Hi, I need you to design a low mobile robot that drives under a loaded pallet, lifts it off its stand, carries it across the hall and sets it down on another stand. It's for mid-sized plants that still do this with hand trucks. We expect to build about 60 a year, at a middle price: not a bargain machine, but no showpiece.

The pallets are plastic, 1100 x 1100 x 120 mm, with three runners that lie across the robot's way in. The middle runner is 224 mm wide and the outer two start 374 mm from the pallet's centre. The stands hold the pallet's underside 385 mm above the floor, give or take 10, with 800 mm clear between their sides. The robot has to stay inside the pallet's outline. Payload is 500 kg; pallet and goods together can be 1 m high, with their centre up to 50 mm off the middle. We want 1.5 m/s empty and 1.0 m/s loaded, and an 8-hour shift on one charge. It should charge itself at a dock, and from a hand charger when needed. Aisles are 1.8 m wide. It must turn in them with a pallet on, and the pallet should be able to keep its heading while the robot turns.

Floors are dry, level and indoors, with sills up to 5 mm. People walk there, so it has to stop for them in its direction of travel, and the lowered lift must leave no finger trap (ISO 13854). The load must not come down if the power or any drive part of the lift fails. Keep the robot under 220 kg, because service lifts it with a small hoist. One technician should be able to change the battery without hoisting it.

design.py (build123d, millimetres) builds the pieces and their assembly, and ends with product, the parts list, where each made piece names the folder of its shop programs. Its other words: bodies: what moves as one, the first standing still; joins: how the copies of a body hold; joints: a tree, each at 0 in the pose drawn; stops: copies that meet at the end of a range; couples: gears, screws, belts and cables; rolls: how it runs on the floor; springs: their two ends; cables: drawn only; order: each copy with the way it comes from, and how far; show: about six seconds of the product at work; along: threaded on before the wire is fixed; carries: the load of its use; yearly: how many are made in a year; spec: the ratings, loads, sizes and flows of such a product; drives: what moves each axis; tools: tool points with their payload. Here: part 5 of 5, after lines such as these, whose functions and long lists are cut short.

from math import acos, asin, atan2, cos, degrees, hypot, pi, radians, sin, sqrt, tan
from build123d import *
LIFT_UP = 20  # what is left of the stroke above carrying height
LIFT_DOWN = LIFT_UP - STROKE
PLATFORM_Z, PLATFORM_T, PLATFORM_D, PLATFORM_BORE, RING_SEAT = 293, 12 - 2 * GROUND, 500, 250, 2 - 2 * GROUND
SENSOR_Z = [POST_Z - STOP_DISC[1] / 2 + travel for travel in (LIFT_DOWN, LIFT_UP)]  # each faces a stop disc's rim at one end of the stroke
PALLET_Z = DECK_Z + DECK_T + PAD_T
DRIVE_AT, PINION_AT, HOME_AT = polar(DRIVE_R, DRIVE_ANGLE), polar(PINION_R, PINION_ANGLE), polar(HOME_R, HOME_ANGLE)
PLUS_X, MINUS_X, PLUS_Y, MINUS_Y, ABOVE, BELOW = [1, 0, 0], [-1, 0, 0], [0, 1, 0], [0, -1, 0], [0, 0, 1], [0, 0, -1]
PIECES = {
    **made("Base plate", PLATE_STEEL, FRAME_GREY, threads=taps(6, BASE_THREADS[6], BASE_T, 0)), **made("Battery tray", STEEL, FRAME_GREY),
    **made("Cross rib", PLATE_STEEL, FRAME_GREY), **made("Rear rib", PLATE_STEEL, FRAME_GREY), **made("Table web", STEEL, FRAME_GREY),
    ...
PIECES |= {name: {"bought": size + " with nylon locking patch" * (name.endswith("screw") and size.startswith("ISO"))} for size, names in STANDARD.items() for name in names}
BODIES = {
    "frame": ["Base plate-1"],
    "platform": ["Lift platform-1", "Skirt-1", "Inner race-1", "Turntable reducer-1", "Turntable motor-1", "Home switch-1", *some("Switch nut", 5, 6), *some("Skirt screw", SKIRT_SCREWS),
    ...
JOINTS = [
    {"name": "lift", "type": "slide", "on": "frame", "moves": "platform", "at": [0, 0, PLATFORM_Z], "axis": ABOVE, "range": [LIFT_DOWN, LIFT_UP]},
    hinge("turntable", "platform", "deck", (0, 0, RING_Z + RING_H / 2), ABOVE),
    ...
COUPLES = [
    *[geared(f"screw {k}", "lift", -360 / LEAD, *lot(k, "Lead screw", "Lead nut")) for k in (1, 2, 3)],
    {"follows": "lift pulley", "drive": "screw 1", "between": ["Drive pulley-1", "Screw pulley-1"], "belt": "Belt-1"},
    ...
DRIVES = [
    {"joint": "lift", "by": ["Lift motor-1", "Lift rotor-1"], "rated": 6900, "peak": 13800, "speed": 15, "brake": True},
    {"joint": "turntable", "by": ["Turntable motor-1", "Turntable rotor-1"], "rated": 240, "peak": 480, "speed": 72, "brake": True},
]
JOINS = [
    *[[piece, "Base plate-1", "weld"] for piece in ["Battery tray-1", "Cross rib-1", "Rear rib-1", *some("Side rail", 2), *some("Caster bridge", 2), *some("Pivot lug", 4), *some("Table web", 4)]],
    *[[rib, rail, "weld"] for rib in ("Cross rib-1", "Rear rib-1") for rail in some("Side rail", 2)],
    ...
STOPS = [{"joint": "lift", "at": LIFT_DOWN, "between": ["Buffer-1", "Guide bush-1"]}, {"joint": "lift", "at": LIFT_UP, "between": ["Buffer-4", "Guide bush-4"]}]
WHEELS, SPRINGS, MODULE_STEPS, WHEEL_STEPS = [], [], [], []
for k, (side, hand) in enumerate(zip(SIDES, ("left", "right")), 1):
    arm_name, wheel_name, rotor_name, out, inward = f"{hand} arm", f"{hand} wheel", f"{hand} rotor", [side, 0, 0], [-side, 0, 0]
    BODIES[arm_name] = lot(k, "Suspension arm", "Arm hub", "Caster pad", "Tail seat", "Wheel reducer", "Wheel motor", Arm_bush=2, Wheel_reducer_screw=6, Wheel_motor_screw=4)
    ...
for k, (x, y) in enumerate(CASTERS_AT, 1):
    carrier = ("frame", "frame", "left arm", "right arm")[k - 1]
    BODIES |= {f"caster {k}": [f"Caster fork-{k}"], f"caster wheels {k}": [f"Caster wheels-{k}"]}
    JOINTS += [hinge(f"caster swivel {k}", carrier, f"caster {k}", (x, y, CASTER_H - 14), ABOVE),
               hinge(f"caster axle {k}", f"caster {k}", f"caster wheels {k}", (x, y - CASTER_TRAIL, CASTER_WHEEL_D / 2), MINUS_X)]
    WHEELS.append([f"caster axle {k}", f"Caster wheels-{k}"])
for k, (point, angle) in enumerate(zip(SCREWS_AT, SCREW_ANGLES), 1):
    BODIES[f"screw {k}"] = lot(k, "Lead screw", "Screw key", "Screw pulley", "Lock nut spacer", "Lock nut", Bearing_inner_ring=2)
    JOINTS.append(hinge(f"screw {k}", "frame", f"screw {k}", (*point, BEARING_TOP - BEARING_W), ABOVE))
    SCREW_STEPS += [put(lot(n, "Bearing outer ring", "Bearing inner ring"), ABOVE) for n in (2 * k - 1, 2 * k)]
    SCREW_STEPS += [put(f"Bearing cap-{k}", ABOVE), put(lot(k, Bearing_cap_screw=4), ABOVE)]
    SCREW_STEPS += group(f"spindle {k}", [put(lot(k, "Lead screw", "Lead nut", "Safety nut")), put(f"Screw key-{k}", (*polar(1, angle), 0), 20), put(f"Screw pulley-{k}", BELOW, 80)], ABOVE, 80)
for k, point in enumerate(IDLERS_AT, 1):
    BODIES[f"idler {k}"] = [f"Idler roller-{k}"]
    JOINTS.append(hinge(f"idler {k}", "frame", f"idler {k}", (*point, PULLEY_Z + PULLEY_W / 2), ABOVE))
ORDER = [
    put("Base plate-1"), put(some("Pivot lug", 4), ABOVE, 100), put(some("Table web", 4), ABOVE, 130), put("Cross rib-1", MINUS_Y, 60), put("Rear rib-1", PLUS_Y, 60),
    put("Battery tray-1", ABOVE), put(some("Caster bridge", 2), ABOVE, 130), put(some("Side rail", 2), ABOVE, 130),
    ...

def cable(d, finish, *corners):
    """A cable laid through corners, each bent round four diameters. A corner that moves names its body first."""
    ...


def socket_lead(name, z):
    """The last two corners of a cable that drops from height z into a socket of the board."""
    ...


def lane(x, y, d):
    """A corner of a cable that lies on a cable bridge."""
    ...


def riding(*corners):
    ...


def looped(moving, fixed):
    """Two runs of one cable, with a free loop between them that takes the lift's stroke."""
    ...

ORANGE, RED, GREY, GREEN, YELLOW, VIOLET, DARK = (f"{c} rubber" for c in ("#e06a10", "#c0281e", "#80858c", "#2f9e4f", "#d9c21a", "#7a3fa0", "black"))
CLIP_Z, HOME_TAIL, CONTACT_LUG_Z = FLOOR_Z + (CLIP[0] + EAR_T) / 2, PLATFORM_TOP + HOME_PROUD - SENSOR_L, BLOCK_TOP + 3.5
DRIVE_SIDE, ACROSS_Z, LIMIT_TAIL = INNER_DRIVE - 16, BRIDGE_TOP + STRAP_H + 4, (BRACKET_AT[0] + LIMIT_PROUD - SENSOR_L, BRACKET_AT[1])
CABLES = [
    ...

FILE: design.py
    # limit and home switches
    cable(3, DARK, (*LIMIT_TAIL, SENSOR_Z[0]), (-86, LIMIT_TAIL[1], SENSOR_Z[0]), (-86, LIMIT_TAIL[1], 176), (-228, -220, 176), (-250, -236, 176), *socket_lead("J7", 176)),
    cable(3, DARK, (*LIMIT_TAIL, SENSOR_Z[1]), (-73, LIMIT_TAIL[1], SENSOR_Z[1]), (-73, -180, 196), (-246, -230, 196), *socket_lead("J8", 196)),
    looped(cable(3, DARK, *riding((*HOME_AT, HOME_TAIL), (*HOME_AT, HOME_TAIL - 16), (-212, -62, PLATFORM_Z - 31), (-223, -52, PLATFORM_Z - 3.1), (-223, -12, PLATFORM_Z - 3.1), (-225, 20, PLATFORM_Z - 19))),
           cable(3, DARK, (-268, 20, 236), lane(-268, -60, 3), lane(-268, -212, 3), (-264, -236, 210), *socket_lead("J9", 206))),
]

product = {
    "name": "Low-profile pallet lifting AMR (autonomous mobile robot)",
    "yearly": 60,
    "pieces": PIECES,
    "bodies": BODIES,
    "joins": JOINS,
    "joints": JOINTS,
    "stops": STOPS,
    "springs": SPRINGS,
    "couples": COUPLES,
    "drives": DRIVES,
    "rolls": {"along": PLUS_Y, "wheels": WHEELS},
    "tools": [{"on": "Deck pad-1", "at": [0, 0, PALLET_Z], "payload_kg": 500}],
    "carries": [{"on": ["Deck pad-1"], "newtons": 4900}],
    "cables": CABLES,
    "order": ORDER,
    "show": [
        {"move": {"roll": 500}, "seconds": 1.5},
        {"move": {"turntable": 180}, "seconds": 1.5},
        {"move": {"lift": LIFT_DOWN}, "seconds": 0.7},
        {"light": True, "seconds": 0.5},
        {"move": {"lift": LIFT_UP}, "seconds": 1},
        {"move": {"roll": 0, "turntable": 0, "lift": 0}, "seconds": 1.5},
    ],
    "spec": {"grams": 160000, "volts": 48, "watts": 170, "run_hours": 8, "ip": 20},
}
